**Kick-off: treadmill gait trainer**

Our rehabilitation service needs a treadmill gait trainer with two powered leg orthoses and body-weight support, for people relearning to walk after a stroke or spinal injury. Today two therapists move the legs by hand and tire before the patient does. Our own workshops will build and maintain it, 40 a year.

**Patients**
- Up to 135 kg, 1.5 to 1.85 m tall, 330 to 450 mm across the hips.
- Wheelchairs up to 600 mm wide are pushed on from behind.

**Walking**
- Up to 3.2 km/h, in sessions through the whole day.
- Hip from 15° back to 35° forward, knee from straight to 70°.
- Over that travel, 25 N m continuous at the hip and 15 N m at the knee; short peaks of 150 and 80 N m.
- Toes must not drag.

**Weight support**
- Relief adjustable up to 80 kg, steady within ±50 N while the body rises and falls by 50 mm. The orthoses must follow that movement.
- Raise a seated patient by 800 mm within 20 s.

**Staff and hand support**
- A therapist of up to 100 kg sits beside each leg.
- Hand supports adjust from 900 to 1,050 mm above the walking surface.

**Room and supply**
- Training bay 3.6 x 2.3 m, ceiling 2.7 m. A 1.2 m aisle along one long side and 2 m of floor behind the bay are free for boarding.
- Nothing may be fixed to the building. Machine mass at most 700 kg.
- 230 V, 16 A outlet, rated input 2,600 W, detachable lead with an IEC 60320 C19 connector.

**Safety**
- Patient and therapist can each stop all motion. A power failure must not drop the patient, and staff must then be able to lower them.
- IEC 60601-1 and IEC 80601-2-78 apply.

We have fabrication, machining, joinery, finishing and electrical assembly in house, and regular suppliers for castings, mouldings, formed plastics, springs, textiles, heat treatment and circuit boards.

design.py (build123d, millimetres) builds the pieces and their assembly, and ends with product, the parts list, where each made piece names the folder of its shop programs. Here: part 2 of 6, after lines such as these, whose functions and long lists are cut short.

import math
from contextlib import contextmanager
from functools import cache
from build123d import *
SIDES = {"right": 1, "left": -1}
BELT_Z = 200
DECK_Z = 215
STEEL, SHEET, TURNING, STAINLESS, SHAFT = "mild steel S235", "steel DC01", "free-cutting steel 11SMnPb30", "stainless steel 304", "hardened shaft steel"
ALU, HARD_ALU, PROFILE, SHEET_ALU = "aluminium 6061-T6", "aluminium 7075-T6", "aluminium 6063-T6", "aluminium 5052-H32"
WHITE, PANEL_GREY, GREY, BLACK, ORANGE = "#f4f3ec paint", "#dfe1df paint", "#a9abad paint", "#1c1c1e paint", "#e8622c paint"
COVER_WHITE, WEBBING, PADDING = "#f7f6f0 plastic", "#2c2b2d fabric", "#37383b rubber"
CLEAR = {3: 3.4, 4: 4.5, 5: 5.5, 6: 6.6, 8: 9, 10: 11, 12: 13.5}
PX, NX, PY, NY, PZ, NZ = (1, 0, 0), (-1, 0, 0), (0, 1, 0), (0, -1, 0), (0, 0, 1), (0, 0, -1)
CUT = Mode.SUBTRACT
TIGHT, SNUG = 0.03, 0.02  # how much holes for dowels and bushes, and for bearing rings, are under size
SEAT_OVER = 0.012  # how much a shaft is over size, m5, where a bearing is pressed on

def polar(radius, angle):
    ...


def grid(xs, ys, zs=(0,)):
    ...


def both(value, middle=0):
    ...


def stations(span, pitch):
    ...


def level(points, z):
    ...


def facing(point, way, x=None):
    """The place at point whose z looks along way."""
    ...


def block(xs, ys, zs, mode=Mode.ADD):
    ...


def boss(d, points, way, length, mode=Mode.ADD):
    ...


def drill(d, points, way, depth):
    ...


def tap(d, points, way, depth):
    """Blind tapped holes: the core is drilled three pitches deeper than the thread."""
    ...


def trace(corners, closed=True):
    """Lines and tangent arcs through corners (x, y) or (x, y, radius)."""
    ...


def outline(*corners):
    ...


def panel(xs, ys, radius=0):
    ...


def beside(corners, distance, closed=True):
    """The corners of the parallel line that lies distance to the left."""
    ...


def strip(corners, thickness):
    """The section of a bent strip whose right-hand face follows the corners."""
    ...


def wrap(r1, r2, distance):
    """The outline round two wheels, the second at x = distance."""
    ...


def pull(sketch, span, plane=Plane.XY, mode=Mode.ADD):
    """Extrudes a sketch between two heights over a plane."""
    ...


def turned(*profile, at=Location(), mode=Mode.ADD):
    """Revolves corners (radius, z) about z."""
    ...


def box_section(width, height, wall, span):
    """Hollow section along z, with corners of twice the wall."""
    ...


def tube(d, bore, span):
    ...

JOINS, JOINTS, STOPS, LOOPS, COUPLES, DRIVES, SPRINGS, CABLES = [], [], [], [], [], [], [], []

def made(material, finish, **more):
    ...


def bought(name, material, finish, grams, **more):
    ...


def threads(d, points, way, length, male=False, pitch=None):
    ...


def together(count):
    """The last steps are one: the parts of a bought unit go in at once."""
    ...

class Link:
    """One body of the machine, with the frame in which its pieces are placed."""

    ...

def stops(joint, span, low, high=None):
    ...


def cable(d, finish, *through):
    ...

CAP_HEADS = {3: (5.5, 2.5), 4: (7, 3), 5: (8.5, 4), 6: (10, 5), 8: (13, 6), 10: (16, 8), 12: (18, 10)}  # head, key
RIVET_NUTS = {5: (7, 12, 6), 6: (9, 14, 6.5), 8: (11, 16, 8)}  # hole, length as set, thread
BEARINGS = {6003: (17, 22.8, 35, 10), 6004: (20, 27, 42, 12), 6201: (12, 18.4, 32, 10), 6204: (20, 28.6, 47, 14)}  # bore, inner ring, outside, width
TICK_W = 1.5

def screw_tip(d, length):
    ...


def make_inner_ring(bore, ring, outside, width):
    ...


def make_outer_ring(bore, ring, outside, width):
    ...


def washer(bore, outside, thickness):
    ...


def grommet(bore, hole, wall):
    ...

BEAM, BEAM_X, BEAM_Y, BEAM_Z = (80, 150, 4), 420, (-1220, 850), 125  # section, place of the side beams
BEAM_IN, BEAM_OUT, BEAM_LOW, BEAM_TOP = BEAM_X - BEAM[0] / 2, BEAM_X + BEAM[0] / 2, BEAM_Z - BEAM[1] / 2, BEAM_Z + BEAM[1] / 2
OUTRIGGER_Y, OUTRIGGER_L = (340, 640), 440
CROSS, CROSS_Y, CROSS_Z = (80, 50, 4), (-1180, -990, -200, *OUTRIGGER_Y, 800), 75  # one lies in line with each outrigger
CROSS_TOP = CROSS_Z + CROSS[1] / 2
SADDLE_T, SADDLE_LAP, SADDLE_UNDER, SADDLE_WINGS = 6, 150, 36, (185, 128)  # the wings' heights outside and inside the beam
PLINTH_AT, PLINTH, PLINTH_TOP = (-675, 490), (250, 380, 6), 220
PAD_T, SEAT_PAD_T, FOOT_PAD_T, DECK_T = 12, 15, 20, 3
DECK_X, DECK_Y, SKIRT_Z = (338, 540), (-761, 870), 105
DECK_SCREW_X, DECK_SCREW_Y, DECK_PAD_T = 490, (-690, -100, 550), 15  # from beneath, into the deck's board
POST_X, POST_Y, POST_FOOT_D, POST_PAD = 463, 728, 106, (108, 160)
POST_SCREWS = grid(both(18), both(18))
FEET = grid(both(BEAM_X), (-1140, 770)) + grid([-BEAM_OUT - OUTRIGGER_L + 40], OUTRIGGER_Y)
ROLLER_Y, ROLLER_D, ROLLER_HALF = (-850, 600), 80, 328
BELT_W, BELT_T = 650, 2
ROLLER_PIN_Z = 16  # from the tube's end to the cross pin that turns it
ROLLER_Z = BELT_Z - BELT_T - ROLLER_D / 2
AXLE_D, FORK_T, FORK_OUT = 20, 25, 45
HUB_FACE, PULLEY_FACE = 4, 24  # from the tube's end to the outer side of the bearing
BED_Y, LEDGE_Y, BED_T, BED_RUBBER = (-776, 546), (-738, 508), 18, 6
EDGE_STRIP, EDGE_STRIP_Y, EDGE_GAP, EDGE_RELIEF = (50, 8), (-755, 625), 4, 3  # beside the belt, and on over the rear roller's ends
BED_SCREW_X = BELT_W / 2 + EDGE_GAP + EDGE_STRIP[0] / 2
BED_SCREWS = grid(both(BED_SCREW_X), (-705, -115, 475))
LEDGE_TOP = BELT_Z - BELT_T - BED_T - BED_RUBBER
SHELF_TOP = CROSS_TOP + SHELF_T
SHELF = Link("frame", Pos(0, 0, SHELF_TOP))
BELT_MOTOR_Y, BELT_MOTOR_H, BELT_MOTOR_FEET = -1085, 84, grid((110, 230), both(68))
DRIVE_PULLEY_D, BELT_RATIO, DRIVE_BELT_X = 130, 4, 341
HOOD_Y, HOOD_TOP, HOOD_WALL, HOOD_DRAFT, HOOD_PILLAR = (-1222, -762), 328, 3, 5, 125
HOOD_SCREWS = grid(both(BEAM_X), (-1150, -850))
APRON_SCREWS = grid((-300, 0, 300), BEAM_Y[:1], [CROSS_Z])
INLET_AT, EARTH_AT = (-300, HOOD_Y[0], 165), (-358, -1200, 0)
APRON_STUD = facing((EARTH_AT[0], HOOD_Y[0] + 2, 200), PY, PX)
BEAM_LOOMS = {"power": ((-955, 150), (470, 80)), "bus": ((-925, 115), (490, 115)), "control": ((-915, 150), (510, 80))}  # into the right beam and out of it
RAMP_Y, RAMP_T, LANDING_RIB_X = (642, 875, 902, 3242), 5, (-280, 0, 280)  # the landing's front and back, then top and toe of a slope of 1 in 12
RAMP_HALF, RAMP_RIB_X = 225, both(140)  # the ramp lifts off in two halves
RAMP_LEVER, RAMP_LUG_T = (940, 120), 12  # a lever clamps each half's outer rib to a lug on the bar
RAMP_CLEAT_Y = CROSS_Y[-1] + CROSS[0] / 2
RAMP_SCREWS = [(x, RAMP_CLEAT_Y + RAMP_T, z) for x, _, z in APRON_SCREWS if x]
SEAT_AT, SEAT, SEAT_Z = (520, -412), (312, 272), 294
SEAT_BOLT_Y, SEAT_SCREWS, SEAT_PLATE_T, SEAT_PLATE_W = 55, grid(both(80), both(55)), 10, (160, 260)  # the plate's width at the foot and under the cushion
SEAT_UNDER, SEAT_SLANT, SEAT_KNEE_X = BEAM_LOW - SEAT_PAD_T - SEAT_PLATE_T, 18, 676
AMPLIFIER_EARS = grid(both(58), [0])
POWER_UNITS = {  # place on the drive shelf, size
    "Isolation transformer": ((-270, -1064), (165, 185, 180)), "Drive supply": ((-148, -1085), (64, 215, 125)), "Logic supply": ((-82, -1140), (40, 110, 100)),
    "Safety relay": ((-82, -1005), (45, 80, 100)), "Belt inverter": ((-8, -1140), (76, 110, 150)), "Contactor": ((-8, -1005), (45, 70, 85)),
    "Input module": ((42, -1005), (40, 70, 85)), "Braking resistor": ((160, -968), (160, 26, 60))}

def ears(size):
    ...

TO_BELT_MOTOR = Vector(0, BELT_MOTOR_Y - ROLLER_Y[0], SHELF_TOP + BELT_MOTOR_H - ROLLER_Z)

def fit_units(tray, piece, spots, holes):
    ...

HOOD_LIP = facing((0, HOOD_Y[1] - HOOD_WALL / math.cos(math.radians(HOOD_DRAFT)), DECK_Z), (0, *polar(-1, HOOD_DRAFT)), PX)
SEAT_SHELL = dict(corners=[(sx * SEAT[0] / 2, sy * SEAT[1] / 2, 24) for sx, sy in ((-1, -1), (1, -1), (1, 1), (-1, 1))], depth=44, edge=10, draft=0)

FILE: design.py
@made("foam", "grey foam")
def make_seat_foam():
    with BuildPart() as part:
        pull(outline(*beside(SEAT_SHELL["corners"], 6)), (0, 25))
    return part.part


@made("leather", PADDING)
def make_seat_cover():
    with BuildPart() as part:
        formed(SEAT_SHELL, wall=1)
    return part.part


def build_base():
    frame = Link("frame")
    with frame.group("base", PZ, 50):
        left = frame.put("Side beam", (BEAM_X, 0, BEAM_Z))
        crosses = frame.put("Cross member", *[facing((0, y, CROSS_Z), PZ, (-y, 0, 0)) for y in CROSS_Y], weld=left)
        right = frame.put("Side beam", (-BEAM_X, 0, BEAM_Z), way=NX, weld=crosses)
        riggers = frame.put("Outrigger", *grid([-BEAM_OUT], OUTRIGGER_Y, [CROSS_Z]), way=NX, weld=right)
        for y, rigger in zip(OUTRIGGER_Y, riggers):
            frame.put("Beam saddle", *grid([-BEAM_X], both((CROSS[0] + SADDLE_T) / 2, y)), way=NZ, travel=150, weld=[right, rigger, crosses[CROSS_Y.index(y)]])
        frame.put("Plinth top", (0, 0, PLINTH_TOP - FOOT_T), weld=frame.put("Plinth", PLINTH_AT, weld=riggers))
        frame.put("Drive shelf", (0, 0, CROSS_TOP), weld=crosses[:2])
        frame.put("Belt guard", way=NZ, weld=[crosses[1], left])
        for (x, y, _), member in zip(FEET, (right, right, left, left, *riggers)):
            frame.put("Foot pad", (x, y, BEAM_LOW - FOOT_PAD_T), way=NZ, weld=member)
        for s, beam in ((-1, right), (1, left)):
            frame.put("Bed ledge", Pos(s * BED_SCREW_X, (s < 0) * sum(LEDGE_Y), LEDGE_TOP) * Rot(0, 0, 90 - 90 * s), way=(-s, 0, 0), weld=beam)
            frame.put("Axle fork", *[facing((s * (BEAM_IN - FORK_T / 2), y, ROLLER_Z), (-s, 0, 0), (0, y, 0)) for y in ROLLER_Y], weld=beam)
            frame.put("Deck pad", *[facing(p, PZ, (s, 0, 0)) for p in grid([s * DECK_SCREW_X], DECK_SCREW_Y, [BEAM_TOP])], weld=beam)
            frame.put("Post pad", (s * POST_X, POST_Y, BEAM_TOP), weld=beam)
            frame.put("Seat pad", (s * BEAM_X, SEAT_AT[1], BEAM_LOW - SEAT_PAD_T), way=NZ, weld=beam)
        frame.standard("Thin nut M16", "ISO4035 M16", *[facing(p, NZ) for p in level(FEET, BEAM_LOW - FOOT_PAD_T)])
        frame.put("Levelling foot", *FEET, way=NZ)
        frame.rivet_nuts(6, APRON_SCREWS, NY, crosses[0])
        frame.rivet_nuts(6, [(x, RAMP_CLEAT_Y, z) for x, _, z in RAMP_SCREWS], PY, crosses[-1])
        for s, beam in ((-1, right), (1, left)):
            frame.rivet_nuts(8, [p for p in level(HOOD_SCREWS, BEAM_TOP) if s * p[0] > 0], PZ, beam)
            frame.put("Beam plug", facing((s * BEAM_X, BEAM_Y[1], BEAM_Z), PY, PX), press=beam)
        for y, rigger in zip(OUTRIGGER_Y, riggers):
            frame.put("Outrigger plug", facing((-BEAM_OUT - OUTRIGGER_L, y, CROSS_Z), NX, PY), press=rigger)
        for x, way, spots in zip((-BEAM_IN, -BEAM_OUT), (PX, NX), zip(*BEAM_LOOMS.values())):
            frame.put("Beam grommet", *[facing((x, *spot), way) for spot in spots])
        tubes, hubs = [], []
        for which, y in zip(("front", "rear"), ROLLER_Y):
            axle = frame.moved(facing((0, y, ROLLER_Z), PX, (0, y, 0)))
            roller = axle.moved(body=f"{which} roller")
            with frame.group(f"{which} roller", PY if which == "front" else NY, 42, (0, 0, 150)):
                tubes.append(roller.put("Roller tube"))
                shaft = axle.put("Roller axle", travel=720)
                for s in (-1, 1):
                    piece, spacer, face = ("Roller pulley", "Pulley spacer", PULLEY_FACE) if (which, s) == ("front", 1) else ("Roller hub", "Hub spacer", HUB_FACE)
                    end = facing((0, 0, s * ROLLER_HALF), (0, 0, s), PY)
                    hubs.append(roller.put(piece, end, travel=90, glue=tubes[-1]))
                    roller.moved(end).dowel(6, 16, (ROLLER_D / 2 - 16.5, 0, -ROLLER_PIN_Z), PX, hubs[-1])
                    JOINS.append([axle.bearing(6204, end * Pos(0, 0, face - 14), roller, travel=80, press=shaft)[1], hubs[-1], "press"])
                    axle.put(spacer, end * Pos(0, 0, face))
            axle.screws("Cap", 8, 60, grid([FORK_OUT], [0], both(BEAM_IN - FORK_T / 2)), PX)
            roller.joint("belt" if which == "front" else "rear roller", "hinge", frame, NZ)
        frame.put("Bed rubber", *grid(both(BED_SCREW_X), [0], [LEDGE_TOP]))
        frame.put("Running bed", (0, 0, LEDGE_TOP + BED_RUBBER))
        for x in both(BED_SCREW_X):
            frame.put("Deck rubber", *[(x, (a[1] + b[1]) / 2, 0) for a, b in zip(BED_SCREWS, BED_SCREWS[1:3])], glue=frame.put("Edge strip", (x, 0, BELT_Z - BELT_T)))
        frame.screws("Button", 6, 45, level(BED_SCREWS, BELT_Z - BELT_T + EDGE_STRIP[1]))
        band = frame.put("Running belt", facing((0, ROLLER_Y[0], ROLLER_Z), PX, PY), step={"in_place": "wound"})  # endless: it goes in round the rollers and the bed
        motor = frame.moved(Pos(0, BELT_MOTOR_Y, SHELF_TOP + BELT_MOTOR_H))
        rotor = motor.moved(Rot(0, 90, 0), "belt rotor")
        parts = [motor.put("Belt motor stator", travel=150), rotor.put("Belt motor rotor")]
        together(2)
        motor.standard("Washer M8", "ISO7089 M8", *level(BELT_MOTOR_FEET, 10 - BELT_MOTOR_H))
        motor.screws("Cap", 8, 20, level(BELT_MOTOR_FEET, 11.6 - BELT_MOTOR_H))
        ribbed = frame.put("Ribbed belt", facing((DRIVE_BELT_X, ROLLER_Y[0], ROLLER_Z), PX, TO_BELT_MOTOR), step={"in_place": "wound"})
        for piece, (spot, size) in POWER_UNITS.items():
            fit_units(SHELF, piece, [spot], ears(size))
        SHELF.put("Earth stud", EARTH_AT)
        for side, s in SIDES.items():
            spots = grid([-s * DECK_SCREW_X], DECK_SCREW_Y, [BEAM_TOP])
            with frame.group(f"{side} deck", PZ, 120):
                board = frame.put("Deck board", facing((0, 0, BEAM_TOP + PAD_T / 2), (0, 0, -s), (-s, 0, 0)))
                frame.put("Wood insert", *[facing(p, NZ) for p in spots])
                frame.put(f"Side deck {side}", (0, 0, SKIRT_Z), travel=120, glue=board)
            frame.screws("Button", 6, 25, level(spots, BEAM_TOP - DECK_PAD_T), NZ)
            seat = frame.moved(facing((0, SEAT_AT[1], 0), PZ, (-s, 0, 0)))
            seat.put("Seat bracket", way=PX, travel=180)
            seat.screws("Cap", 10, 20, grid(both(15, BEAM_X), both(SEAT_BOLT_Y), [SEAT_UNDER]), NZ)
            cushion = seat.moved(Pos(SEAT_AT[0], 0, SEAT_Z))
            with cushion.group(f"{side} cushion", PZ, 50):
                board = cushion.put("Seat board")
                cushion.put("Tee nut", *level(SEAT_SCREWS, 18), press=board)  # their prongs bite into the wood
                cushion.put("Seat foam", (0, 0, 18), glue=board)
                cushion.put("Seat cover", glue=board)  # leather cloth, turned under the board and stapled
            cushion.screws("Button", 6, 20, level(SEAT_SCREWS, -SEAT_PLATE_T), NZ)
    with frame.group("apron", NY, 480):
        apron = frame.put("Apron")
        frame.put("Bonding stud", APRON_STUD, weld=apron)
    frame.screws("Button", 6, 16, [(x, y - 2, z) for x, y, z in APRON_SCREWS], NY)
    frame.put("Mains inlet", facing(INLET_AT, NY, PX), snap=apron)
    frame.put("Hood pillar", *level(HOOD_SCREWS, BEAM_TOP))
    with frame.group("hood", PZ, 140):
        frame.put("Hood lip", HOOD_LIP, travel=10, then=(0, 0, -40), glue=frame.put("Hood", (0, 0, DECK_Z)))
    frame.put("Hood washer", *level(HOOD_SCREWS, HOOD_TOP))
    frame.screws("Button", 8, 16, level(HOOD_SCREWS, HOOD_TOP + 2))
    with frame.group("landing", PZ, 230):
        landing = frame.put("Landing")
        supports = frame.put("Landing rib", *grid(LANDING_RIB_X, [0]), way=NZ, weld=landing)
        frame.put("Ramp cleat", way=NZ, travel=110, weld=supports)
        hook_bar = frame.put("Ramp bar", way=PY, weld=supports)
        frame.put("Ramp lug", *grid(both(RAMP_HALF + RAMP_RIB_X[1] - (RAMP_T + RAMP_LUG_T) / 2), [0]), way=PY, weld=hook_bar)
        frame.put("Threshold", way=NY, weld=landing)
    for spot in RAMP_SCREWS:
        frame.screws("Cap", 6, 20, [spot], PY, 60, (spot[0], 0, 0))
    for side, s in SIDES.items():
        with frame.group(f"{side} ramp", PZ, 230):
            half = frame.put("Ramp", (-s * RAMP_HALF, 0, 0))
            frame.put("Ramp rib", *[(x - s * RAMP_HALF, 0, 0) for x in RAMP_RIB_X], way=NZ, weld=half)
        frame.put("Handle lever", facing((-s * (RAMP_HALF + RAMP_RIB_X[1] + RAMP_T / 2), *RAMP_LEVER), (-s, 0, 0), NZ))
    rotor.joint("belt rotor", "hinge", frame, NZ)
    COUPLES.append({"follows": "rear roller", "drive": "belt", "between": tubes[::-1], "belt": band})
    COUPLES.append({"follows": "belt rotor", "drive": "belt", "between": [parts[1], hubs[1]], "belt": ribbed})
    DRIVES.append({"joint": "belt", "by": parts, "rated": 6 * BELT_RATIO, "peak": 12 * BELT_RATIO, "speed": round(math.degrees(3200 / 3.6 / (ROLLER_D / 2))), "brake": False})


# ---------------------------------------------------------------- handles
# heights are from the side deck

POST_D, POST_BORE, POST_FOOT_H, POST_H, POST_SPIGOT = 90, 84, 32, 540, 40
POST_FOOT_TOP = POST_FOOT_H + 70
POST_PINS = [facing((*polar(POST_D / 2, a + turn), z), (*polar(1, a + turn), 0))  # two rings of tight dowels, flush; they drive on inward to free the post
             for z, turn in ((POST_FOOT_H + 14, 0), (POST_FOOT_TOP - 12, 45)) for a in range(0, 360, 90)]
KEY_W, KEY_FLOOR, KEY_BACK, KEY_DIMPLE = 14, 21, 31, 3  # a key in the slide's keyway clamps it and keeps it from turning
SLIDE_D, SLIDE_L, GUIDE_H = 50, 644, 20
KEYWAY_Z = (GUIDE_H - SLIDE_L, -190)
SLIDE_TICKS, SLIDE_TICK_DEPTH = stations((-570, -210), 20), 0.5
SPIGOT_D, SPIGOT_Z, SPIGOT_PIN_Z = 35, (-160, 26), -130  # the steel pivot of the arm, from the arm's axis
ARM_BUSH, ARM_SEAT_DEPTH = (39, 60), 63
RAIL_Z = {"right": 1104 - DECK_Z, "left": 1072 - DECK_Z}
ARM, ARM_Y = (50, 70), (-464, 28)
SWIVEL, SWIVEL_R, SWIVEL_T = 6, 130, 10  # the arm swings inward by this angle, which brings its rail in by 100
SLIDE_TOP = -ARM[1] / 2 - SWIVEL_T
RAIL_D, RAIL_WALL, RAIL_Y, RAIL_BEND = 38, 4, (-242, -945), 70
RAIL_SLIDE, RAIL_TURN = 60, 45  # each way: along the arm, and from an upright grip
GRIP = (198, -88, 242)  # inward, forward and up from the rail's bend
RAIL_LEVER_Y, RAIL_STOP_Y, POST_LEVER_Z, STOP_BOX_Y = -420, -319, 520, -560
RAIL_SEAM_Y = -620  # the straight shank is milled, then butt-welded to the bent grip and ground flush
RAIL_WINDOW = Plane.YZ.offset(9) * panel(both(RAIL_SLIDE + 3.02, RAIL_STOP_Y), both(RAIL_D / 2 + 6), 5.5)  # its floor; a screw's tip in it ends both travels


@made(ALU, "polished aluminium")
def make_post_foot():
    top, spigot = POST_FOOT_TOP, POST_BORE / 2 - 0.15
    with BuildPart() as part:
        turned((10, -DECK_T), (POST_FOOT_D / 2, -DECK_T), (POST_FOOT_D / 2, 4), (47, POST_FOOT_H), (spigot, POST_FOOT_H), (spigot, top - 1), (spigot - 1, top), (33, top), (33, 16), (10, 16))
        drill(CLEAR[8], level(POST_SCREWS, 16), NZ, 16 + DECK_T)
        for place in POST_PINS:
            pierce(8 - TIGHT, place, 16)
    return part.part


@made(PROFILE, "#e4e5e2 paint")
def make_post():
    with BuildPart() as part:
        tube(POST_D, POST_BORE, (POST_FOOT_H, POST_H))
        for place in POST_PINS:
            pierce(8 - TIGHT, place)
        drill(CLEAR[8], [(0, 0, POST_LEVER_Z)], PY, 50)
    return part.part


@made(ALU, "aluminium")
def make_post_cap():
    spigot, bore = POST_BORE / 2 - 0.15, SLIDE_D / 2 + 0.15
    with BuildPart() as part:
        turned((bore, -POST_SPIGOT), (spigot - 1, -POST_SPIGOT), (spigot, 1 - POST_SPIGOT), (spigot, 0), (POST_D / 2, 0), (POST_D / 2, 6), (POST_D / 2 - 2, 8), (bore + 1, 8), (bore, 7))
        block((0, KEY_BACK + 0.5), both(KEY_W / 2), (-POST_SPIGOT, 8), CUT)
        drill(8, [(0, 0, POST_LEVER_Z - POST_H)], PX, 50)
    return part.part


@made("brass C360", "brass")
def make_post_key():
    with BuildPart() as part:
        block(both(KEY_W / 2 - 0.04), (KEY_FLOOR, KEY_BACK), both(POST_SPIGOT / 2))
        drill(8.2, [(0, KEY_BACK, 0)], NY, KEY_DIMPLE)
    return part.part


@made(ALU, "#aeb3b8 anodised aluminium")
def make_post_slide():
    with BuildPart() as part:
        tube(SLIDE_D, SPIGOT_D, (-SLIDE_L, 0))
        with BuildSketch(Plane.XZ.offset(-KEY_FLOOR)), Locations((0, sum(KEYWAY_Z) / 2)):
            SlotCenterToCenter(KEYWAY_Z[1] - KEYWAY_Z[0], KEY_W, rotation=90)
        extrude(amount=-SLIDE_D / 2, mode=CUT)
        drill(8 + SNUG, [(-SLIDE_D / 2, 0, SPIGOT_PIN_Z - SLIDE_TOP)], PX, SLIDE_D)
        for z in SLIDE_TICKS:
            block(both(SLIDE_D / 2), both(SLIDE_TICK_DEPTH, -SLIDE_D / 2), both(TICK_W / 2, z), CUT)
    return part.part


@made(ALU, "#aeb3b8 anodised aluminium")
def make_swivel_plate():
    half, front, play = SLIDE_D / 2 + 4, -SWIVEL_R - 20, math.degrees((CLEAR[10] - 10.04) / 2 / SWIVEL_R)
    with BuildPart() as part:  # a lever through its slot clamps the arm onto it; x points inward
        pull(outline((-half, half, 28), (-half, -half, 60), (-16, front, 10), (ARM[0] / 2, front, 10), (ARM[0] / 2, -40, 60), (half, -10, 40), (half, half, 28)), both(SWIVEL_T / 2))
        Hole(SPIGOT_D / 2 + 0.2)
        with BuildSketch():
            SlotArc(Edge.make_circle(SWIVEL_R, start_angle=270 + play, end_angle=270 + SWIVEL - play), CLEAR[10])
        extrude(amount=SWIVEL_T, both=True, mode=CUT)
    return part.part


@made("steel C45", "zinc steel")
def make_handle_spigot():
    (low, high), shank, journal = SPIGOT_Z, SPIGOT_D / 2 - 0.15, SPIGOT_D / 2 - 0.02
    with BuildPart() as part:
        turned((0, low), (shank - 1, low), (shank, low + 1), (shank, SLIDE_TOP), (journal, SLIDE_TOP + 1), (journal, high - 1), (journal - 1, high), (0, high))
        drill(8 - TIGHT, [(-SPIGOT_D / 2, 0, SPIGOT_PIN_Z)], PX, SPIGOT_D)
    return part.part


@bought("wrapped composite bush 35 x 39 x 60", "steel", "bronze", 105)
def make_arm_bush():
    return washer(SPIGOT_D + 0.04, *ARM_BUSH)


@made("phenolic laminate", "black plastic")
def make_post_guide():
    with BuildPart() as part:
        tube(POST_BORE - 0.5, SLIDE_D + 0.1, (0, GUIDE_H))
    return part.part


@made(ALU, WHITE)
def make_handle_arm():
    under, bore, depth = -ARM[1] / 2, RAIL_D + 0.5, RAIL_Y[0] + RAIL_SLIDE + 3 - ARM_Y[0]
    with BuildPart() as part:
        pull(panel(both(ARM[0] / 2), both(ARM[1] / 2), 3), [-y for y in ARM_Y], Plane.XZ)
        turned((0, 0), (bore / 2, 0), (bore / 2, depth), (0, depth + 0.3 * bore), at=facing((0, ARM_Y[0], 0), PY), mode=CUT)
        drill(12, [(0, RAIL_LEVER_Y, 0)], NZ, ARM[1])
        drill(6, [(0, RAIL_STOP_Y, 0)], PZ, ARM[1])
        drill(ARM_BUSH[0] - TIGHT, [(0, 0, under)], PZ, ARM_SEAT_DEPTH)
        tap(10, [(0, -SWIVEL_R, under)], PZ, 24)
    return part.part


@made("structural steel S355", "#141416 paint")
def make_rail_shank():
    with BuildPart() as part:
        with BuildSketch(Plane.XZ.offset(-RAIL_Y[0])):
            Circle(RAIL_D / 2)
            Circle(RAIL_D / 2 - RAIL_WALL, mode=CUT)
        extrude(amount=RAIL_Y[0] - RAIL_SEAM_Y)
        extrude(RAIL_WINDOW, amount=RAIL_D, dir=PX, mode=CUT)
    return part.part


RAIL_LINE = [(0, RAIL_SEAM_Y), (0, RAIL_Y[1], RAIL_BEND), (math.hypot(GRIP[0], GRIP[2]), RAIL_Y[1] + GRIP[1])]


@made("structural steel S355", "#141416 paint")
def make_hand_rail():
    with BuildPart() as part:
        start = Plane.XZ.offset(-RAIL_SEAM_Y)
        sweep(Face(Wire.make_circle(RAIL_D / 2, start), [Wire.make_circle(RAIL_D / 2 - RAIL_WALL, start)]), trace(RAIL_LINE, False))
    return part.part


def tube_plug(d, bore):
    with BuildPart() as part:  # the shank has springy ribs
        turned((0, -12), (bore / 2 - 0.5, -12), (bore / 2 + 0.04, -10), (bore / 2 + 0.04, 0), (d / 2, 0), (d / 2, 5, 3), (0, 5))
    return part.part


@bought("round tube plug 38 x 4", "LDPE", "black plastic", 8)
def make_rail_plug():
    return tube_plug(RAIL_D, RAIL_D - 2 * RAIL_WALL)


@bought("round hole plug 38, head 44", "LDPE", "white plastic", 9)
def make_arm_plug():
    return tube_plug(44, RAIL_D + 0.4)


STOP_STATION = "emergency stop station on a 38 mm rail clamp, with pull cord, two break contacts"


@bought(STOP_STATION, "PC-ABS V0", "#2b2b30 plastic", 160)
def make_stop_box():
    with BuildPart() as part:
        boss(50, [(0, -14, 0)], PY, 28)
        pull(panel(both(24), both(30), 4), (21, 62))
        drill(RAIL_D, [(0, -30, 0)], PY, 60)
        drill(16, [(0, 0, 62)], NZ, 12)
    return part.part


@bought(STOP_STATION, "PA6", "#d8232a plastic", 15)
def make_stop_button():
    with BuildPart() as part:
        turned((0, 50), (8, 50), (8, 62), (11, 62), (11, 70), (16, 74), (16, 86, 4), (0, 86))
    return part.part


@bought("clothes clip of a treadmill's stop cord", "ABS", "#d8232a plastic", 12)
def make_cord_clip():
    with BuildPart() as part:
        pull(outline((-7, 0, 3), (-17.5, -24, 14), (-15, -56, 8), (15, -56, 8), (17.5, -24, 14), (7, 0, 3)), both(5), Plane.XZ)
        block(both(20), both(0.5), (-56, -34), CUT)
        drill(2, [(0, 0, 0)], NZ, 10)
    return part.part


HANDLES = {}


def build_handle(side):
    s, height, under = SIDES[side], RAIL_Z[side], -ARM[1] / 2
    post = Link("frame", Pos(-s * POST_X, POST_Y, DECK_Z))
    riser = post.moved(Pos(0, 0, height), f"{side} handle")
    arm = riser.moved(body=f"{side} handle arm")
    rail = HANDLES[side] = arm.moved(body=f"{side} rail")
    bottom, lean = height + SLIDE_TOP - SLIDE_L, s * math.degrees(math.atan2(GRIP[0], GRIP[2]))
    foot = post.put("Post foot")
    post.screws("Cap", 8, 30, level(POST_SCREWS, 16), travel=100)
    shaft = post.put("Post")
    for place in POST_PINS:
        post.moved(place).dowel(8, 12, (0, 0, -12), PZ, [foot, shaft])
    with post.group(f"{side} handle", PZ, 1000, (s * 100, 400, 0)):
        slide = riser.put("Post slide", (0, 0, SLIDE_TOP))
        plate = riser.put("Swivel plate", facing((0, 0, SLIDE_TOP + SWIVEL_T / 2), (0, 0, s), (s, 0, 0)), way=PZ, weld=slide)
        core = riser.put("Handle spigot", travel=140, glue=slide)
        riser.dowel(8, 45, (-22.5, 0, SPIGOT_PIN_Z), PX, core)
        cap = post.put("Post cap", facing((0, 0, POST_H), PZ, PY), way=NZ, travel=420, glue=shaft)
        key = post.put("Post key", (0, 0, POST_LEVER_Z), then=(0, 100, 0))
        guide = riser.put("Post guide", (0, 0, bottom - height), way=NZ, glue=slide)
    post.put("Handle lever", facing((0, KEY_BACK - KEY_DIMPLE + 25, POST_LEVER_Z), PY, NZ))
    with arm.group(f"{side} handle arm", PZ, 80):
        bar = arm.put("Handle arm")
        arm.put("Arm bush", (0, 0, under + 0.5), way=NZ, travel=70, press=bar)
    arm.standard("Washer M10", "ISO7089 M10", facing((0, -SWIVEL_R, SLIDE_TOP), NZ))
    swivel = arm.put("Swivel lever", facing((0, -SWIVEL_R, SLIDE_TOP - 2), NZ, NY))
    with rail.group(f"{side} rail", NY, 240):
        bent = rail.moved(Rot(0, lean - 90, 0))
        shank = bent.put("Rail shank")
        grip = bent.put("Hand rail", way=NY, weld=shank)
        bent.put("Rail plug", facing((*RAIL_LINE[2], 0), (RAIL_LINE[2][0], GRIP[1], 0)), press=grip)
        if side == "right":
            rail.put("Stop box", facing((0, STOP_BOX_Y, 0), NZ, PX), way=PY, travel=370, clamp=shank)
            rail.put("Stop button", facing((0, STOP_BOX_Y, 0), NZ, PX))
            together(2)
    if side == "right":
        clip = arm.moved(Pos(-8, STOP_BOX_Y - 22, -150))  # it hangs plumb on its cord, however the rail is turned
        clip.put("Cord clip", way=NZ)
        cable(2, "#c9c4c0 fabric", clip.moved(body=rail.body).via((0, 0, 88), NZ), clip.via((0, 0, -10), NZ))
    arm.screws("Button", 6, 20, [(0, RAIL_STOP_Y, -under)])
    lever = arm.put("Rail lever", facing((0, RAIL_LEVER_Y, -RAIL_D / 2 - 20), NZ, (-s, 0, 0)), travel=250, then=(0, -500, 0))
    span = (POST_FOOT_TOP - bottom, POST_H - POST_SPIGOT - GUIDE_H - bottom)
    riser.joint(f"{side} handle height", "slide", post, PZ, span, at=(0, 0, POST_H - height), holds_by=[key, slide])
    stops(f"{side} handle height", span, (guide, foot), (guide, cap))
    arm.joint(f"{side} handle width", "hinge", riser, (0, 0, s), (0, SWIVEL), holds_by=[bar, plate])
    stops(f"{side} handle width", (0, SWIVEL), (swivel, plate))
    rail.joint(f"{side} rail", "turn-slide", arm, PY, at=(0, RAIL_LEVER_Y, 0), range={"slide": both(RAIL_SLIDE), "turn": both(RAIL_TURN, -lean)}, holds_by=[lever, shank])


# ---------------------------------------------------------------- column and boom
# x runs along the boom to the rope, which hangs at x = y = 0

COLUMN_TURN = 36.5
COLUMN = Link("frame", Rot(0, 0, -COLUMN_TURN))
COLUMN_X, COLUMN_HALF, UPRIGHT = (-895, -735), 160, (160, 40, 4)
COLUMN_MID, UPRIGHT_Y, COLUMN_IN = sum(COLUMN_X) / 2, COLUMN_HALF - UPRIGHT[1] / 2, COLUMN_HALF - UPRIGHT[1]
FOOT_T, FLANGE_T = 20, 25
COLUMN_Z = (PLINTH_TOP + FOOT_T, 2428)
FOOT_BOLTS = grid((-852, -792), (-78, -40, 40, 78))
FOOT_DOWELS, FOOT_LOOM = grid([-822], both(60)), (-822, 0, 0)
FLANGE_BOLTS = grid((-852, -765), both(70))
WEB_X, WEB_T = -877, 6
WEB = COLUMN.moved(facing((WEB_X, 0, 0), PX, PY))
PANEL_T, PANEL_HALF = 1.5, COLUMN_HALF - 14
PANEL_SCREWS = [(y, z) for y in both(PANEL_HALF - 10) for z in (280, 656, 1030, 1120, 1750, 2385)]
PANEL_Z, PANEL_RAIL_Z, PANEL_RAIL_H = (COLUMN_Z[0] + 10, COLUMN_Z[1] - 8), 1075, 30
PANEL_RAIL_SCREWS = [(y, PANEL_RAIL_Z) for y in both(PANEL_HALF - 10)]
WEB_LOOM = (45, 495)
BOOM_FOOT, BOOM_Z, BOOM_T = COLUMN_Z[1] + 2 * FLANGE_T, (2559, 2659), 3
NOSE_R, TAPER_X = 95, -650
TAPER = math.atan2(COLUMN_HALF, -TAPER_X) - math.asin(NOSE_R / math.hypot(COLUMN_HALF, TAPER_X))
NOSE_Y = NOSE_R * math.tan(math.pi / 4 - TAPER / 2)
BOOM_PLAN = [(COLUMN_X[0], -COLUMN_HALF), (TAPER_X, -COLUMN_HALF, 200), (NOSE_R, -NOSE_Y, NOSE_R), (NOSE_R, NOSE_Y, NOSE_R), (TAPER_X, COLUMN_HALF, 200), (COLUMN_X[0], COLUMN_HALF)]
BOOM_BACK = [(NOSE_R, BOOM_Z[1]), (COLUMN_X[0], BOOM_Z[1], 60), (COLUMN_X[0], BOOM_FOOT)]
BOOM_THROAT = [(COLUMN_X[1], BOOM_FOOT), (COLUMN_X[1], 2516, 30), (-687, BOOM_Z[0], 30), (NOSE_R, BOOM_Z[0])]
HATCH = [(-640, -134, 10), (-105, -83, 10), (-105, 83, 10), (-640, 134, 10)]
HATCH_SCREWS = [(x, s * (73 - (x + 105) * 51 / 535), 0) for x in (-600, -370, -140) for s in (-1, 1)]
ROPE_D, SHEAVE_R, SHEAVE_W = 8, 40, 18  # radius of the rope's middle
UNIT_X = -806  # middle of the spring unit
BOOM_SHEAVES = [(UNIT_X + 2 * SHEAVE_R, 0, 2610), (-SHEAVE_R, 0, 2610)]
SPINE_IN, BOOM_SPINE_T = 10, 10
SHEAVE_PIN_D, PIN_TAB, PIN_TAB_T = 12, 16, 4  # the pins slide in, and a screw through the tab keeps them
LOBE_X, LOBE_T, LOBE_EYE = (-316, -110), 5, (-216, 205, BOOM_Z[0])  # where the emergency lowering cord leaves the boom
CORD_D, CORD_HOOK, CORD_HOOK_L, CORD_TAIL = 3, (-752, -COLUMN_HALF, 1690), 22, 90
OUTLET_D, OUTLET_PITCH, OUTLET_THREAD, SHEATH_FLOOR = 16, 1.5, 9, 18  # the sheath's floor is measured from the lobe's top
MAGNET_T = 3
HAND_CONTROL_AT, HAND_CONTROL = (-781, -COLUMN_HALF - MAGNET_T, 1385), (60, 190, 34)
FLANGE_LOOM = (-800, 80)
HINGE, HINGE_Z = (COLUMN_X[0] - 120, 60, 0), (1090, 1270)  # behind the column
TIE_ANCHOR = (95, 137)  # how far and which way the tie rod's fixed end lies from the hinge
BRACKET_T, SECTOR_T, BUSH_FLANGE = 20, 12, 4
BRACKET_Z = (HINGE_Z[0] - SECTOR_T - BUSH_FLANGE - BRACKET_T, HINGE_Z[1] + SECTOR_T + BUSH_FLANGE)
LATCH_R, GATE_STOP_R, LATCH_ANGLE, LATCH_D = 100, 66, 180, 12
DESK_ARM, DESK_ARM_Z, DESK_ARM_L, DESK_X = (40, 50, 3), 1020, 340, -865
SCREEN_LOOM = (COLUMN_MID + 50, -UPRIGHT[1] / 2, DESK_ARM_Z - 90)
DESK_SCREWS = grid(both(45, COLUMN_MID), [-COLUMN_HALF], both(35, DESK_ARM_Z))


def on_boom_wall(x, z):
    """The place on the boom's rear wall, looking outward."""
    lean = TAPER * (x > TAPER_X)
    return facing((x, COLUMN_HALF - (x - TAPER_X) * math.tan(lean), z), (math.sin(lean), math.cos(lean), 0))


PIN_PORTS = [on_boom_wall(x, z - PIN_TAB / 2 + 2) for x, _, z in BOOM_SHEAVES]  # reamer, pins and key go in here
SHEATH_PORT = on_boom_wall(LOBE_EYE[0] - 9, 2630)


def upright():
    with Locations((COLUMN_MID, 0)):
        add(hollow_upright())
    drill(4, [(COLUMN_X[0], UPRIGHT_Y + y, z) for y, z in PANEL_SCREWS if y < 0], PX, UPRIGHT[0])
    drill(4, [(COLUMN_MID, UPRIGHT_Y + y, z) for y, z in PANEL_RAIL_SCREWS if y < 0], PX, UPRIGHT[0])


def hollow_upright():
    with BuildPart() as part:
        box_section(*UPRIGHT, COLUMN_Z)
    return part.part


@made(STEEL, WHITE)
def make_front_upright():
    with BuildPart() as part:
        upright()
        drill(RIVET_NUTS[6][0], [(x, -UPRIGHT[1] / 2, z) for x, _, z in DESK_SCREWS], PY, UPRIGHT[2])
        drill(16, [SCREEN_LOOM], PY, UPRIGHT[1])
        drill(RIVET_NUTS[5][0], [(CORD_HOOK[0], -UPRIGHT[1] / 2, CORD_HOOK[2])], PY, UPRIGHT[2])
    return part.part


@made(STEEL, WHITE)
def make_rear_upright():
    with BuildPart() as part:
        upright()
        mirror(about=Plane.XZ, mode=Mode.REPLACE)
    return part.part


@made(STEEL, WHITE)
def make_column_foot():
    with BuildPart() as part:
        pull(panel(both(88, COLUMN_MID), both(COLUMN_HALF + 8), 14), (0, FOOT_T))
        for d, spots in ((CLEAR[12], FOOT_BOLTS), (10 - TIGHT, FOOT_DOWELS), (40, [FOOT_LOOM])):
            drill(d, spots, PZ, FOOT_T)
    return part.part


def flange(hole):
    with BuildPart() as part:
        pull(panel(COLUMN_X, both(COLUMN_HALF), 4), (0, FLANGE_T))
        drill(hole, FLANGE_BOLTS, PZ, FLANGE_T)
        drill(26, [(UNIT_X + SHEAVE_R, 0, 0), (*FLANGE_LOOM, 0)], PZ, FLANGE_T)  # rope; load pin's lead and lowering cord
    return part.part


@made(STEEL, "#b9b9bb paint")
def make_column_flange():
    return flange(CLEAR[10])


@made(STEEL, "#b9b9bb paint")
def make_boom_flange():
    return flange(10)


@made(STEEL, WHITE)
def make_column_web():
    with BuildPart() as part:
        block((WEB_X - WEB_T, WEB_X), both(COLUMN_IN), COLUMN_Z)
        drill(CLEAR[8], UNIT_BOLTS + WINCH_BOLTS + PEDESTAL_BOLTS, PX, WEB_T)
        drill(4, [(WEB_X, y + dy, z + dz) for spots, holes in WEB_UNITS.values() for y, z in spots for dy, dz, _ in holes], NX, WEB_T)
        drill(4, [Vector(DRUM_AT) + Vector(p) for p in DRUM_GUARD_SCREWS], NX, WEB_T)
        drill(LOOM_D, [(WEB_X, *WEB_LOOM)], NX, WEB_T)
    return part.part


def column_panel(span, hole=CLEAR[4]):
    pull(panel(both(PANEL_HALF), span, 4), (0, PANEL_T), Plane.YZ)
    drill(hole, [(0, y, z) for y, z in PANEL_SCREWS if span[0] < z < span[1]] or [(0, *p) for p in PANEL_RAIL_SCREWS], PX, PANEL_T)

@made(SHEET, PANEL_GREY)
def make_front_panel():
    with BuildPart() as part:
        column_panel((PANEL_RAIL_Z + PANEL_RAIL_H / 2 + 2, PANEL_Z[1]))
    return part.part


@made(SHEET, PANEL_GREY)
def make_lower_panel():
    with BuildPart() as part:
        column_panel((PANEL_Z[0], PANEL_RAIL_Z - PANEL_RAIL_H / 2 - 2))
    return part.part


@made(SHEET, WHITE)
def make_panel_rail():
    with BuildPart() as part:
        column_panel(both(PANEL_RAIL_H / 2, PANEL_RAIL_Z))
    return part.part


@made(SHEET, PANEL_GREY)
def make_rear_panel():
    with BuildPart() as part:
        column_panel(PANEL_Z, 5)
        for z in BRACKET_Z:
            block((0, PANEL_T), (COLUMN_IN - 8, COLUMN_HALF), (z - 8, z + BRACKET_T + 8), CUT)
        drill(LOOM_D, [(0, *WEB_LOOM)], PX, PANEL_T)
    return part.part


@bought("rubber grommet, bore 26, hole 32, wall 1.5", "rubber", "black rubber", 4)
def make_panel_grommet():
    return grommet(26, LOOM_D, PANEL_T)


@bought("rubber grommet, bore 26, hole 32, wall 6", "rubber", "black rubber", 6)
def make_web_grommet():
    return grommet(26, LOOM_D, WEB_T)


@bought("rubber grommet, bore 8, hole 16, wall 4", "rubber", "black rubber", 2)
def make_upright_grommet():
    return grommet(8, 16, UPRIGHT[2])


@bought("rubber grommet, bore 8, hole 16, wall 3", "rubber", "black rubber", 2)
def make_boom_grommet():
    return grommet(8, 16, BOOM_T)


def hinge_ear(*corners):
    """A plate for a hinge pin at the origin, which a set screw keeps in."""
    pull(outline(*corners), (0, BRACKET_T))
    drill(25, [(0, 0, 0)], PZ, BRACKET_T)
    drill(6, [(0, -25, BRACKET_T / 2)], PY, 25)


def tie_ear(reach, angle):
    """The corners round an end of the tie rod, clockwise."""
    return [(*tuple((Rot(0, 0, angle) * Pos(reach + 18, y)).position)[:2], 16) for y in (18, -18)]


def column_ear(*corners):
    """Reaches from the hinge to the rear upright, and is welded round its corner."""
    back, side = COLUMN_X[0] - HINGE[0], COLUMN_HALF - HINGE[1]
    hinge_ear((back - 20, side + 14, 40), (back + 90, side + 14, 6), (back + 90, side), (back, side, 2 * UPRIGHT[2]), (back, side - UPRIGHT[1]), (16, -25, 25), *corners)


@made(STEEL, WHITE)
def make_hinge_bracket():
    with BuildPart() as part:
        column_ear((-16, -25, 20), *tie_ear(*TIE_ANCHOR), (0, 34, 20))
        drill(12, [(*polar(*TIE_ANCHOR), 0)], PZ, BRACKET_T)
    return part.part


@made(STEEL, WHITE)
def make_latch_bracket():
    with BuildPart() as part:
        column_ear((-LATCH_R - 22, -25, 18), (-LATCH_R - 22, 25, 18), (-10, 25, 30))
        drill(LATCH_D - TIGHT, [(*polar(GATE_STOP_R, LATCH_ANGLE), 0)], PZ, BRACKET_T)
        drill(20, [(*polar(LATCH_R, LATCH_ANGLE), 0)], PZ, BRACKET_T)
    return part.part


@made(STEEL, WHITE)
def make_boom_wall():
    with BuildPart() as part:
        pull(strip(BOOM_PLAN, BOOM_T), (BOOM_FOOT, BOOM_Z[1]))
        pull(outline((2 * NOSE_R, BOOM_Z[1]), *BOOM_BACK[1:], *BOOM_THROAT[:-1], (2 * NOSE_R, BOOM_Z[0])), both(2 * COLUMN_HALF), Plane.XZ, Mode.INTERSECT)
        for port in PIN_PORTS:
            pierce(RAIL_D + 0.4, port)
        pierce(16, SHEATH_PORT)
    return part.part


@made(STEEL, WHITE)
def make_boom_lobe():
    x, y, _ = LOBE_EYE
    with BuildPart() as part:
        pull(outline(*[tuple(on_boom_wall(root, 0).position)[:2] for root in LOBE_X], (x, y + 50, 28)), (0, LOBE_T))
        drill(OUTLET_D + 0.2, [(x, y, 0)], PZ, LOBE_T)
    return part.part


@made("PA6", "black plastic", threads=threads(OUTLET_D, [(0, 0, LOBE_T)], PZ, OUTLET_THREAD, True, OUTLET_PITCH))
def make_cord_outlet():
    r, top = OUTLET_D / 2, LOBE_T + OUTLET_THREAD
    with BuildPart() as part:  # leads the cord out, and screws up through the lobe into the sheath stop
        turned((2, -5), (12.5, -5), (12.5, 0), (r, 0), (r, top - 1), (r - 1, top), (2, top))
    return part.part


@made("acetal (POM)", "white plastic", threads=threads(OUTLET_D, [(0, 0, 0)], PZ, OUTLET_THREAD + 3, pitch=OUTLET_PITCH))
def make_sheath_stop():
    r, core, thread, top = OUTLET_D / 2, (OUTLET_D - OUTLET_PITCH) / 2, OUTLET_THREAD + 3, SHEATH_FLOOR + 10
    with BuildPart() as part:  # the Bowden sheath stands in its socket, and a pull on the cord presses it down onto the lobe
        turned((r, 0), (12, 0), (12, top), (3.1, top), (3.1, SHEATH_FLOOR), (2, SHEATH_FLOOR), (2, thread + 3), (core, thread + 3), (core, thread), (r, thread))
    return part.part


@bought("eye screw M5 x 12 with collar, ring 12 inside", STAINLESS, "stainless steel", 9, threads=threads(5, [(0, 0, 0)], NZ, 12, True))
def make_cord_hook():
    with BuildPart() as part:
        turned(*screw_tip(5, 12), (2.5, 0), (5.5, 0), (5.5, 2), (1.8, 4), (1.8, CORD_HOOK_L - 8), (0, CORD_HOOK_L - 8))
        add(Solid.make_torus(8, 2, Plane(origin=(0, 0, CORD_HOOK_L), z_dir=PY, x_dir=PZ)))
    return part.part


@bought("pull knob 25 for a 3 mm cord", "PA6", "#d8232a plastic", 9)
def make_lowering_knob():
    with BuildPart() as part:
        turned((0, -45), (12.5, -45, 6), (12.5, -30, 10), (4, 0), (CORD_D / 2, 0), (CORD_D / 2, -20), (0, -20))
    return part.part


def boom_skin(line):
    pull(strip(line, BOOM_T), both(COLUMN_HALF), Plane.XZ)
    pull(outline(*beside(BOOM_PLAN, BOOM_T, False)), (BOOM_FOOT, BOOM_Z[1]), mode=Mode.INTERSECT)


@made(STEEL, WHITE)
def make_boom_top():
    with BuildPart() as part:
        boom_skin(BOOM_BACK)
    return part.part


@made(STEEL, WHITE)
def make_boom_sole():
    with BuildPart() as part:
        boom_skin(BOOM_THROAT)
        pull(outline(*HATCH), BOOM_Z, mode=CUT)
        drill(60, [(0, 0, BOOM_Z[0])], PZ, BOOM_T)
    return part.part


@made(STEEL, WHITE)
def make_hatch_frame():
    with BuildPart() as part:
        pull(outline(*beside(HATCH, -10)), (0, 4))
        pull(outline(*[(x, y, 6) for x, y, _ in beside(HATCH, 18)]), (0, 4), mode=CUT)
        drill(4, HATCH_SCREWS, PZ, 4)
    return part.part


@made(SHEET, "#e9e5d6 paint")
def make_boom_panel():
    with BuildPart() as part:
        pull(outline(*beside(HATCH, 1.5)), (-PANEL_T, 0))
        drill(CLEAR[4], HATCH_SCREWS, NZ, PANEL_T)
    return part.part


@made(STEEL, WHITE)
def make_boom_spine():
    top, under = BOOM_Z[1] - BOOM_T, BOOM_Z[0] + 8
    with BuildPart() as part:
        pull(outline((-875, BOOM_FOOT), (-748, BOOM_FOOT), (-748, 2520, 30), (-696, under, 30), (20, under, 10), (20, top), (-820, top), (-875, 2600)), (0, BOOM_SPINE_T), Plane.XZ)
        drill(SHEAVE_PIN_D + TIGHT, BOOM_SHEAVES, NY, BOOM_SPINE_T)
        drill(5, [(x, y, z - PIN_TAB) for x, y, z in BOOM_SHEAVES], NY, BOOM_SPINE_T)
    return part.part


@made("PA6", "black plastic")
def make_rope_outlet():
    with BuildPart() as part:
        turned((24, BOOM_T), (24, -4), (30, -10), (44, -10), (47, -7), (47, 0), (29.8, 0), (29.8, BOOM_T))
    return part.part


@made("PA6", "#d9cf9f plastic")
def make_sheave():
    half, root, seat, width = SHEAVE_W / 2, SHEAVE_R - ROPE_D / 2, BEARINGS[6204][2] - 3 * TIGHT, BEARINGS[6204][3]
    with BuildPart() as part:
        turned((20, -half), (SHEAVE_R + 3, -half), (SHEAVE_R + 3, -4), (root, -4, 4), (root, 4, 4), (SHEAVE_R + 3, 4), (SHEAVE_R + 3, half),
               (seat / 2 + 0.6, half), (seat / 2, half - 0.6), (seat / 2, -width / 2), (20, -width / 2))
    return part.part


@made(TURNING, "bright steel")
def make_sheave_bush():
    bore, seat, width = (SHEAVE_PIN_D + TIGHT) / 2, (BEARINGS[6204][0] + SEAT_OVER) / 2, BEARINGS[6204][3]
    with BuildPart() as part:  # two centre a sheave between its cheeks
        turned((bore, 0.2), (seat - 0.5, 0.2), (seat, 0.7), (seat, width / 2), (13, width / 2), (13, SPINE_IN - 0.15), (bore, SPINE_IN - 0.15))
    return part.part


def tab_pin(head):
    """Its tab lies on z = 0 and points along x."""
    r, length = SHEAVE_PIN_D / 2 - 0.01, 2 * (SPINE_IN + BOOM_SPINE_T) + 1
    with BuildPart() as part:
        turned((0, -length), (r - 1, -length), (r, 1 - length), (r, 0), (8, 0), (8, head), (0, head))
        pull(wrap(9, 5.5, PIN_TAB), (0, PIN_TAB_T))
        drill(CLEAR[5], [(PIN_TAB, 0, 0)], PZ, PIN_TAB_T)
    return part.part


@bought("hardened axle pin 12 g6 x 40 with retaining tab", "alloy steel 42CrMo4", "bright steel", 48)
def make_sheave_pin():
    return tab_pin(PIN_TAB_T)


@bought("load measuring pin 12 g6 x 40, 5 kN, safe to 10 kN, with retaining tab and amplifier, 0 to 10 V", STAINLESS, "stainless steel", 58)
def make_load_pin():
    return tab_pin(10)


def fit_sheave(name, link, point, pin, hatch=None):
    """hatch: the x at which it is brought up into the boom, whose top and spines keep the rope in its groove."""
    axis = link.moved(facing(point, PY, NZ))
    sheave, face = axis.moved(body=name), SPINE_IN + BOOM_SPINE_T
    with link.group(name, *((PX, hatch - point[0], (0, 0, -150)) if hatch else (NZ, 110))):
        wheel = sheave.put("Sheave")
        inner, outer = axis.bearing(6204, Pos(0, 0, -BEARINGS[6204][3] / 2), sheave)
        for way in (PZ, NZ):
            axis.put("Sheave bush", facing((0, 0, 0), way), press=inner)
    axis.put(pin, (0, 0, face), travel=200)
    axis.screws("Button", 5, 12, [(PIN_TAB, 0, face + PIN_TAB_T)], travel=160)
    JOINS.append([outer, wheel, "press"])
    sheave.joint(name, "hinge", link, PZ)


# ---------------------------------------------------------------- weight support, inside the column

ROD_Y, SPRING_ROD_D, COLLAR_W = 66, 16, 13
ROD_FOOT_Z, ROD_HEAD_Z, ROD_PLATE_T = 540, 1380, 20
SPRING_PLATE_Z, SLIDE_PLATE_T, FLOAT = 720, 15, 50  # without a patient the plate lies on its lower collars
SPRING = dict(wire=6, outer=54, active_coils=40, free_length=610, fitted_length=478)  # the rope pulls 3 N for each mm that the pair is squeezed
SPRING_SEAT, BUSH_Z = 3, (3, 39)  # the ball bushes stand on shoulders
STOP_SLEEVE_Z = (SLIDE_PLATE_T - SPRING_SEAT, BUSH_Z[1] + 3)
HEAD_EAR_X, HEAD_STOP = (-24, 30), (20, 80)  # the rod head bears up against two blocks on the uprights
SPRING_Z = SPRING_PLATE_Z + SLIDE_PLATE_T - SPRING_SEAT
PRELOAD_Z = SPRING_Z + SPRING["fitted_length"] - SPRING_SEAT + SLIDE_PLATE_T  # top of the upper plate
PRELOAD_RANGE, PRELOAD_LEAD, PRELOAD_SCREW_L = (-170, 130), 5, 375
HOLD_DOWNS, HOLD_DOWN_L = grid([0], both(27)), SPRING["fitted_length"] - 2 * SPRING_SEAT + PRELOAD_RANGE[0]
NUT_SCREWS = [polar(19, a) for a in (45, 135, 225, 315)]
STOOL_SCREWS, STOOL_H = grid(both(20), both(36)), 60
UNIT_BOLTS = grid([WEB_X - WEB_T], both(45), (ROD_FOOT_Z + ROD_PLATE_T / 2, ROD_HEAD_Z + ROD_PLATE_T / 2))
FORK_DROP, COUPLING_HUBS = 66, (5.5, 28.5)
KEEPERS = grid(both(12), [-20], [-FORK_DROP - 47])
DRUM_R, DRUM_Y, ROPE_OFF_Y, ANCHOR_X, FERRULE_D = 30, (-64, 28), -33, -18, 13
DRUM_GUARD_R, DRUM_GUARD_GAP = DRUM_R + ROPE_D + 5, 11  # the gap lies between the guard and the rope that rises past it
DRUM_AT = (UNIT_X + SHEAVE_R - ROPE_D / 2 - DRUM_GUARD_GAP - DRUM_GUARD_R, 0, 1950)
WINCH_BACK = WEB_X - DRUM_AT[0]
WINCH_BOLTS = grid([WEB_X - WEB_T], (44, 80), both(35, DRUM_AT[2]))
PEDESTAL_Y, PEDESTAL_T = DRUM_Y[0] - 4, 20
PEDESTAL_BOLTS = grid([WEB_X - WEB_T], [PEDESTAL_Y - PEDESTAL_T / 2], both(24, DRUM_AT[2]))
DRUM_GUARD_SCREWS = grid([WINCH_BACK], both(22, sum(DRUM_Y) / 2), [62])
RELEASE_AT, RELEASE_L, SHEATH_STOP_Z = (17, 62, -212), 45, -30  # the brake's release lever, from the drum's middle
COLUMN_AMPLIFIERS, COLUMN_FUSES = (330, 420), (-40, 495)
LIMIT_SWITCH, FLOAT_SENSOR, SENSOR_Y = (18, 18, 35), (18, 90, 35), 30
WEB_UNITS = {"Servo amplifier": ([(0, z) for z in COLUMN_AMPLIFIERS], AMPLIFIER_EARS), "Fuse block": ([COLUMN_FUSES], AMPLIFIER_EARS),
             "Limit switch": ([(SENSOR_Y, PRELOAD_Z - SLIDE_PLATE_T / 2 + v + math.copysign(10, v)) for v in PRELOAD_RANGE], ears(LIMIT_SWITCH)),
             "Float sensor": ([(SENSOR_Y, SPRING_PLATE_Z + (SLIDE_PLATE_T + FLOAT) / 2)], ears(FLOAT_SENSOR))}
PRELOAD_SCREW = f"ball screw 16 x {PRELOAD_LEAD} x {PRELOAD_SCREW_L} with short flanged nut, one end machined, 9 kN"
PRELOAD_MOTOR = "planetary gear motor 52 mm, 48 V 60 W, 26:1, 3.5 N m, with absolute encoder and spring-applied brake"
WINCH = ("bevel planetary hoist gear motor 48 V 200 W, 55 N m, 14 rpm, not self-locking, with absolute encoder, geared limit switch, "
         "spring-applied brake with release lever, and centrifugal brake for 40 rpm")


def rod_plate(*ear):
    back = WEB_X - UNIT_X
    side = [*ear, (HEAD_EAR_X[0], 90, 10), (back, 62, 0)]
    pull(outline(*[(x, -y, r) for x, y, r in side[::-1]], *side), (0, ROD_PLATE_T))
    drill(SPRING_ROD_D + 0.03, grid([0], both(ROD_Y)), PZ, 14)
    tap(8, grid([back], both(45), [ROD_PLATE_T / 2]), PX, 18)


@made(ALU, "aluminium")
def make_rod_foot():
    with BuildPart() as part:
        rod_plate((HEAD_EAR_X[1], 90, 10))
        drill(6, grid(HEAD_EAR_X[1:], both(ROD_Y), [7]), NX, 30)
    return part.part


@made(ALU, "aluminium")
def make_rod_head():
    with BuildPart() as part:
        rod_plate(*[(x, COLUMN_IN - 2, 4) for x in HEAD_EAR_X[::-1]])
        drill(BEARINGS[6201][2] - SNUG, [(0, 0, 0)], PZ, BEARINGS[6201][3])
        drill(27, [(0, 0, 0)], PZ, ROD_PLATE_T)
        pull(panel((-SHEAVE_R - 19, 5 - SHEAVE_R), (-38, 24), 12), (0, ROD_PLATE_T), mode=CUT)  # the rope wanders with its turns on the drum
        drill(5, STOOL_SCREWS, PZ, ROD_PLATE_T)
    return part.part


@made(STEEL, WHITE)
def make_head_stop():
    with BuildPart() as part:
        block(HEAD_EAR_X, both(HEAD_STOP[0] / 2), (0, HEAD_STOP[1]))
    return part.part


def sliding_plate():
    pull(panel(both(33), both(98), 30), (0, SLIDE_PLATE_T))
    drill(SPRING_ROD_D + 2, grid([0], both(ROD_Y)), PZ, SLIDE_PLATE_T)
    drill(26 - TIGHT, grid([0], both(ROD_Y), [BUSH_Z[0]]), PZ, SLIDE_PLATE_T)
    drill(SPRING["outer"] + 2, grid([0], both(ROD_Y), [SLIDE_PLATE_T]), NZ, SPRING_SEAT)


@made(ALU, "aluminium")
def make_spring_plate():
    with BuildPart() as part:
        sliding_plate()
        drill(CLEAR[8], grid(both(11), [0]), PZ, SLIDE_PLATE_T)
        drill(CLEAR[6], HOLD_DOWNS, PZ, SLIDE_PLATE_T)
    return part.part


@made(TURNING, "zinc steel")
def make_hold_down():
    with BuildPart() as part:  # for hoisting the preload plate runs down onto these and locks the float, so that the winch loses none of its lift
        boss(12, [(0, 0, 0)], PZ, HOLD_DOWN_L)
        tap(6, [(0, 0, 0)], PZ, 13)
    return part.part


@made(ALU, "aluminium")
def make_preload_plate():
    with BuildPart() as part:
        sliding_plate()
        Hole(14.05)
        drill(5, level(NUT_SCREWS, 0), PZ, SLIDE_PLATE_T)
    return part.part


@made(ALU, "aluminium")
def make_sheave_fork():
    with BuildPart() as part:
        block(both(20), both(20), (KEEPERS[0][2] - 8, 0))
        pull(panel(both(SHEAVE_W / 2 + 1), (-16, -160), 8), both(20), Plane.YZ, CUT)
        drill(SHEAVE_PIN_D + TIGHT, [(0, -20, -FORK_DROP)], PY, 40)
        drill(5, [(0, 0, -FORK_DROP - PIN_TAB)], PY, 20)
        drill(6 - TIGHT, KEEPERS, PY, 40)  # two pins under the sheave keep a slack rope in its groove
        drill(8, grid(both(11), [0]), NZ, 20)
    return part.part


@made(SHAFT, "chrome")
def make_spring_rod():
    with BuildPart() as part:
        boss(SPRING_ROD_D, [(0, 0, ROD_FOOT_Z + ROD_PLATE_T - 14)], PZ, ROD_HEAD_Z - ROD_FOOT_Z - ROD_PLATE_T + 27.8)
    return part.part


@made("spring steel", "blackened steel")
def make_unloading_spring():
    with BuildPart() as part:
        tube(SPRING["outer"], SPRING["outer"] - 2 * SPRING["wire"], (0, SPRING["fitted_length"]))
    return part.part


@made("acetal (POM)", "white plastic")
def make_spring_guide():
    with BuildPart() as part:  # keeps the long spring from buckling
        tube(40, SPRING_ROD_D + 0.5, (0, 180))
        chamfer(part.edges().filter_by(GeomType.CIRCLE).group_by(SortBy.RADIUS)[-1], 3)
    return part.part


PRELOAD_THRUST = "angular contact ball bearing 7201 B, 12 x 32 x 10, sealed"


@bought(PRELOAD_THRUST, "bearing steel", "bright steel", 12)
def make_preload_bearing_inner():
    return make_inner_ring(*BEARINGS[6201])


@bought(PRELOAD_THRUST, "bearing steel", "bright steel", 25)
def make_preload_bearing_outer():
    return make_outer_ring(*BEARINGS[6201])


@bought("linear ball bush LME16UU, 16 x 26 x 36", "bearing steel", "bright steel", 60)
def make_ball_bush():
    with BuildPart() as part:
        tube(26, SPRING_ROD_D + 0.04, (0, 36))
    return part.part


@made(ALU, "aluminium")
def make_stop_sleeve():
    with BuildPart() as part:  # takes the float's upper stop past the ball bush, into the plate
        tube(38, 26.1, (0, STOP_SLEEVE_Z[1] - STOP_SLEEVE_Z[0]))
    return part.part


def plate_sensor(size):
    """Looks along z at the edge of a sliding plate."""
    with BuildPart() as part:
        block(both(size[0] / 2), both(size[1] / 2), (0, size[2]))
        block(both(size[0] / 2), both(size[1] / 2 + 13), (0, 2))
        drill(CLEAR[4], ears(size), PZ, 2)
    return part.part


@bought("inductive proximity switch 24 V, break contact, 5 mm on all metals, on a foot", "PBT-GF30", "#e6c21a plastic", 30)
def make_limit_switch():
    return plate_sensor(LIMIT_SWITCH)


@bought("inductive position sensor 24 V, range 80 mm, 0 to 10 V, on a foot", "PBT-GF30", "#e6c21a plastic", 110)
def make_float_sensor():
    return plate_sensor(FLOAT_SENSOR)


def pinch_seat(bore, d, z):
    """Where the head of the screw across a hub's slit lies."""
    return bore / 2 + 0.9 * d, 0.8 * d, z


def pinch_threads(bore, d, *heights):
    return threads(d, [(pinch_seat(bore, d, z)[0], -0.5, z) for z in heights], NY, 1.6 * d)


def pinch(bore, d, z, width):
    x, y, _ = seat = pinch_seat(bore, d, z)
    block((0, 2 * bore), both(0.5), both(width / 2, z), CUT)
    drill(CAP_HEADS[d][0] + 0.4, [seat], PY, 2 * bore)
    drill(CLEAR[d], [seat], NY, y)
    drill(d, [(x, 0, z)], NY, 2 * bore)


def collar(bore):
    with BuildPart() as part:
        tube(bore + 18, bore, (0, COLLAR_W))
        pinch(bore, 5, COLLAR_W / 2, COLLAR_W)
    return part.part


def fit_collar(link, piece, bore, **how):
    ring = link.put(piece, **how)
    link.screws("Cap", 5, 12, [pinch_seat(bore, 5, COLLAR_W / 2)], PY, 26)
    return ring


@bought("clamping collar 16 x 34 x 13, slit", "steel", "blackened steel", 60, threads=pinch_threads(SPRING_ROD_D, 5, COLLAR_W / 2))
def make_stop_collar():
    return collar(SPRING_ROD_D)


@bought(PRELOAD_SCREW, "bearing steel", "bright steel", 500, threads=threads(12, [(0, 0, 10)], PZ, 10, True, 1))
def make_preload_screw():
    with BuildPart() as part:
        turned((0, -PRELOAD_SCREW_L), (8, -PRELOAD_SCREW_L), (8, 0), (6, 0), (6, 20), (5, 20), (5, 50), (0, 50))
    return part.part


@bought(PRELOAD_SCREW, "bearing steel", "grey steel", 190)
def make_preload_nut():
    with BuildPart() as part:
        turned((8.05, -32), (14, -32), (14, 0), (24, 0), (24, 10), (8.05, 10))
        drill(CLEAR[5], level(NUT_SCREWS, 0), PZ, 10)
    return part.part


@bought("bellows coupling 25 x 34 with clamping hubs, bores 10", "aluminium", "aluminium", 32, threads=pinch_threads(10, 3, *COUPLING_HUBS))
def make_coupling():
    with BuildPart() as part:
        turned((5, 0), (12.5, 0), (12.5, 11), (10, 11), (10, 23), (12.5, 23), (12.5, 34), (5, 34))
        for z in COUPLING_HUBS:
            pinch(10, 3, z, 11)
    return part.part


@bought("hexagon standoff M5 x 60, male and female", "zinc steel", "zinc steel", 26, threads=threads(5, [(0, 0, 0)], NZ, 10, True) + threads(5, [(0, 0, STOOL_H)], NZ, 15))
def make_motor_pillar():
    return standoff(5, STOOL_H, 8)


@bought(PRELOAD_MOTOR, "steel", BLACK, 1500)
def make_preload_motor():
    with BuildPart() as part:
        pull(panel(both(28), both(44), 8), (0, 6))
        turned((0, 0), (26, 0), (26, 70), (24, 70), (24, 185, 3), (0, 185))
        drill(10.1, [(0, 0, 0)], PZ, 20)
        drill(CLEAR[5], STOOL_SCREWS, PZ, 6)
    return part.part


@bought(PRELOAD_MOTOR, "steel", "bright steel", 27)
def make_preload_motor_shaft():
    with BuildPart() as part:
        boss(10, [(0, 0, -24)], PZ, 43.9)
    return part.part
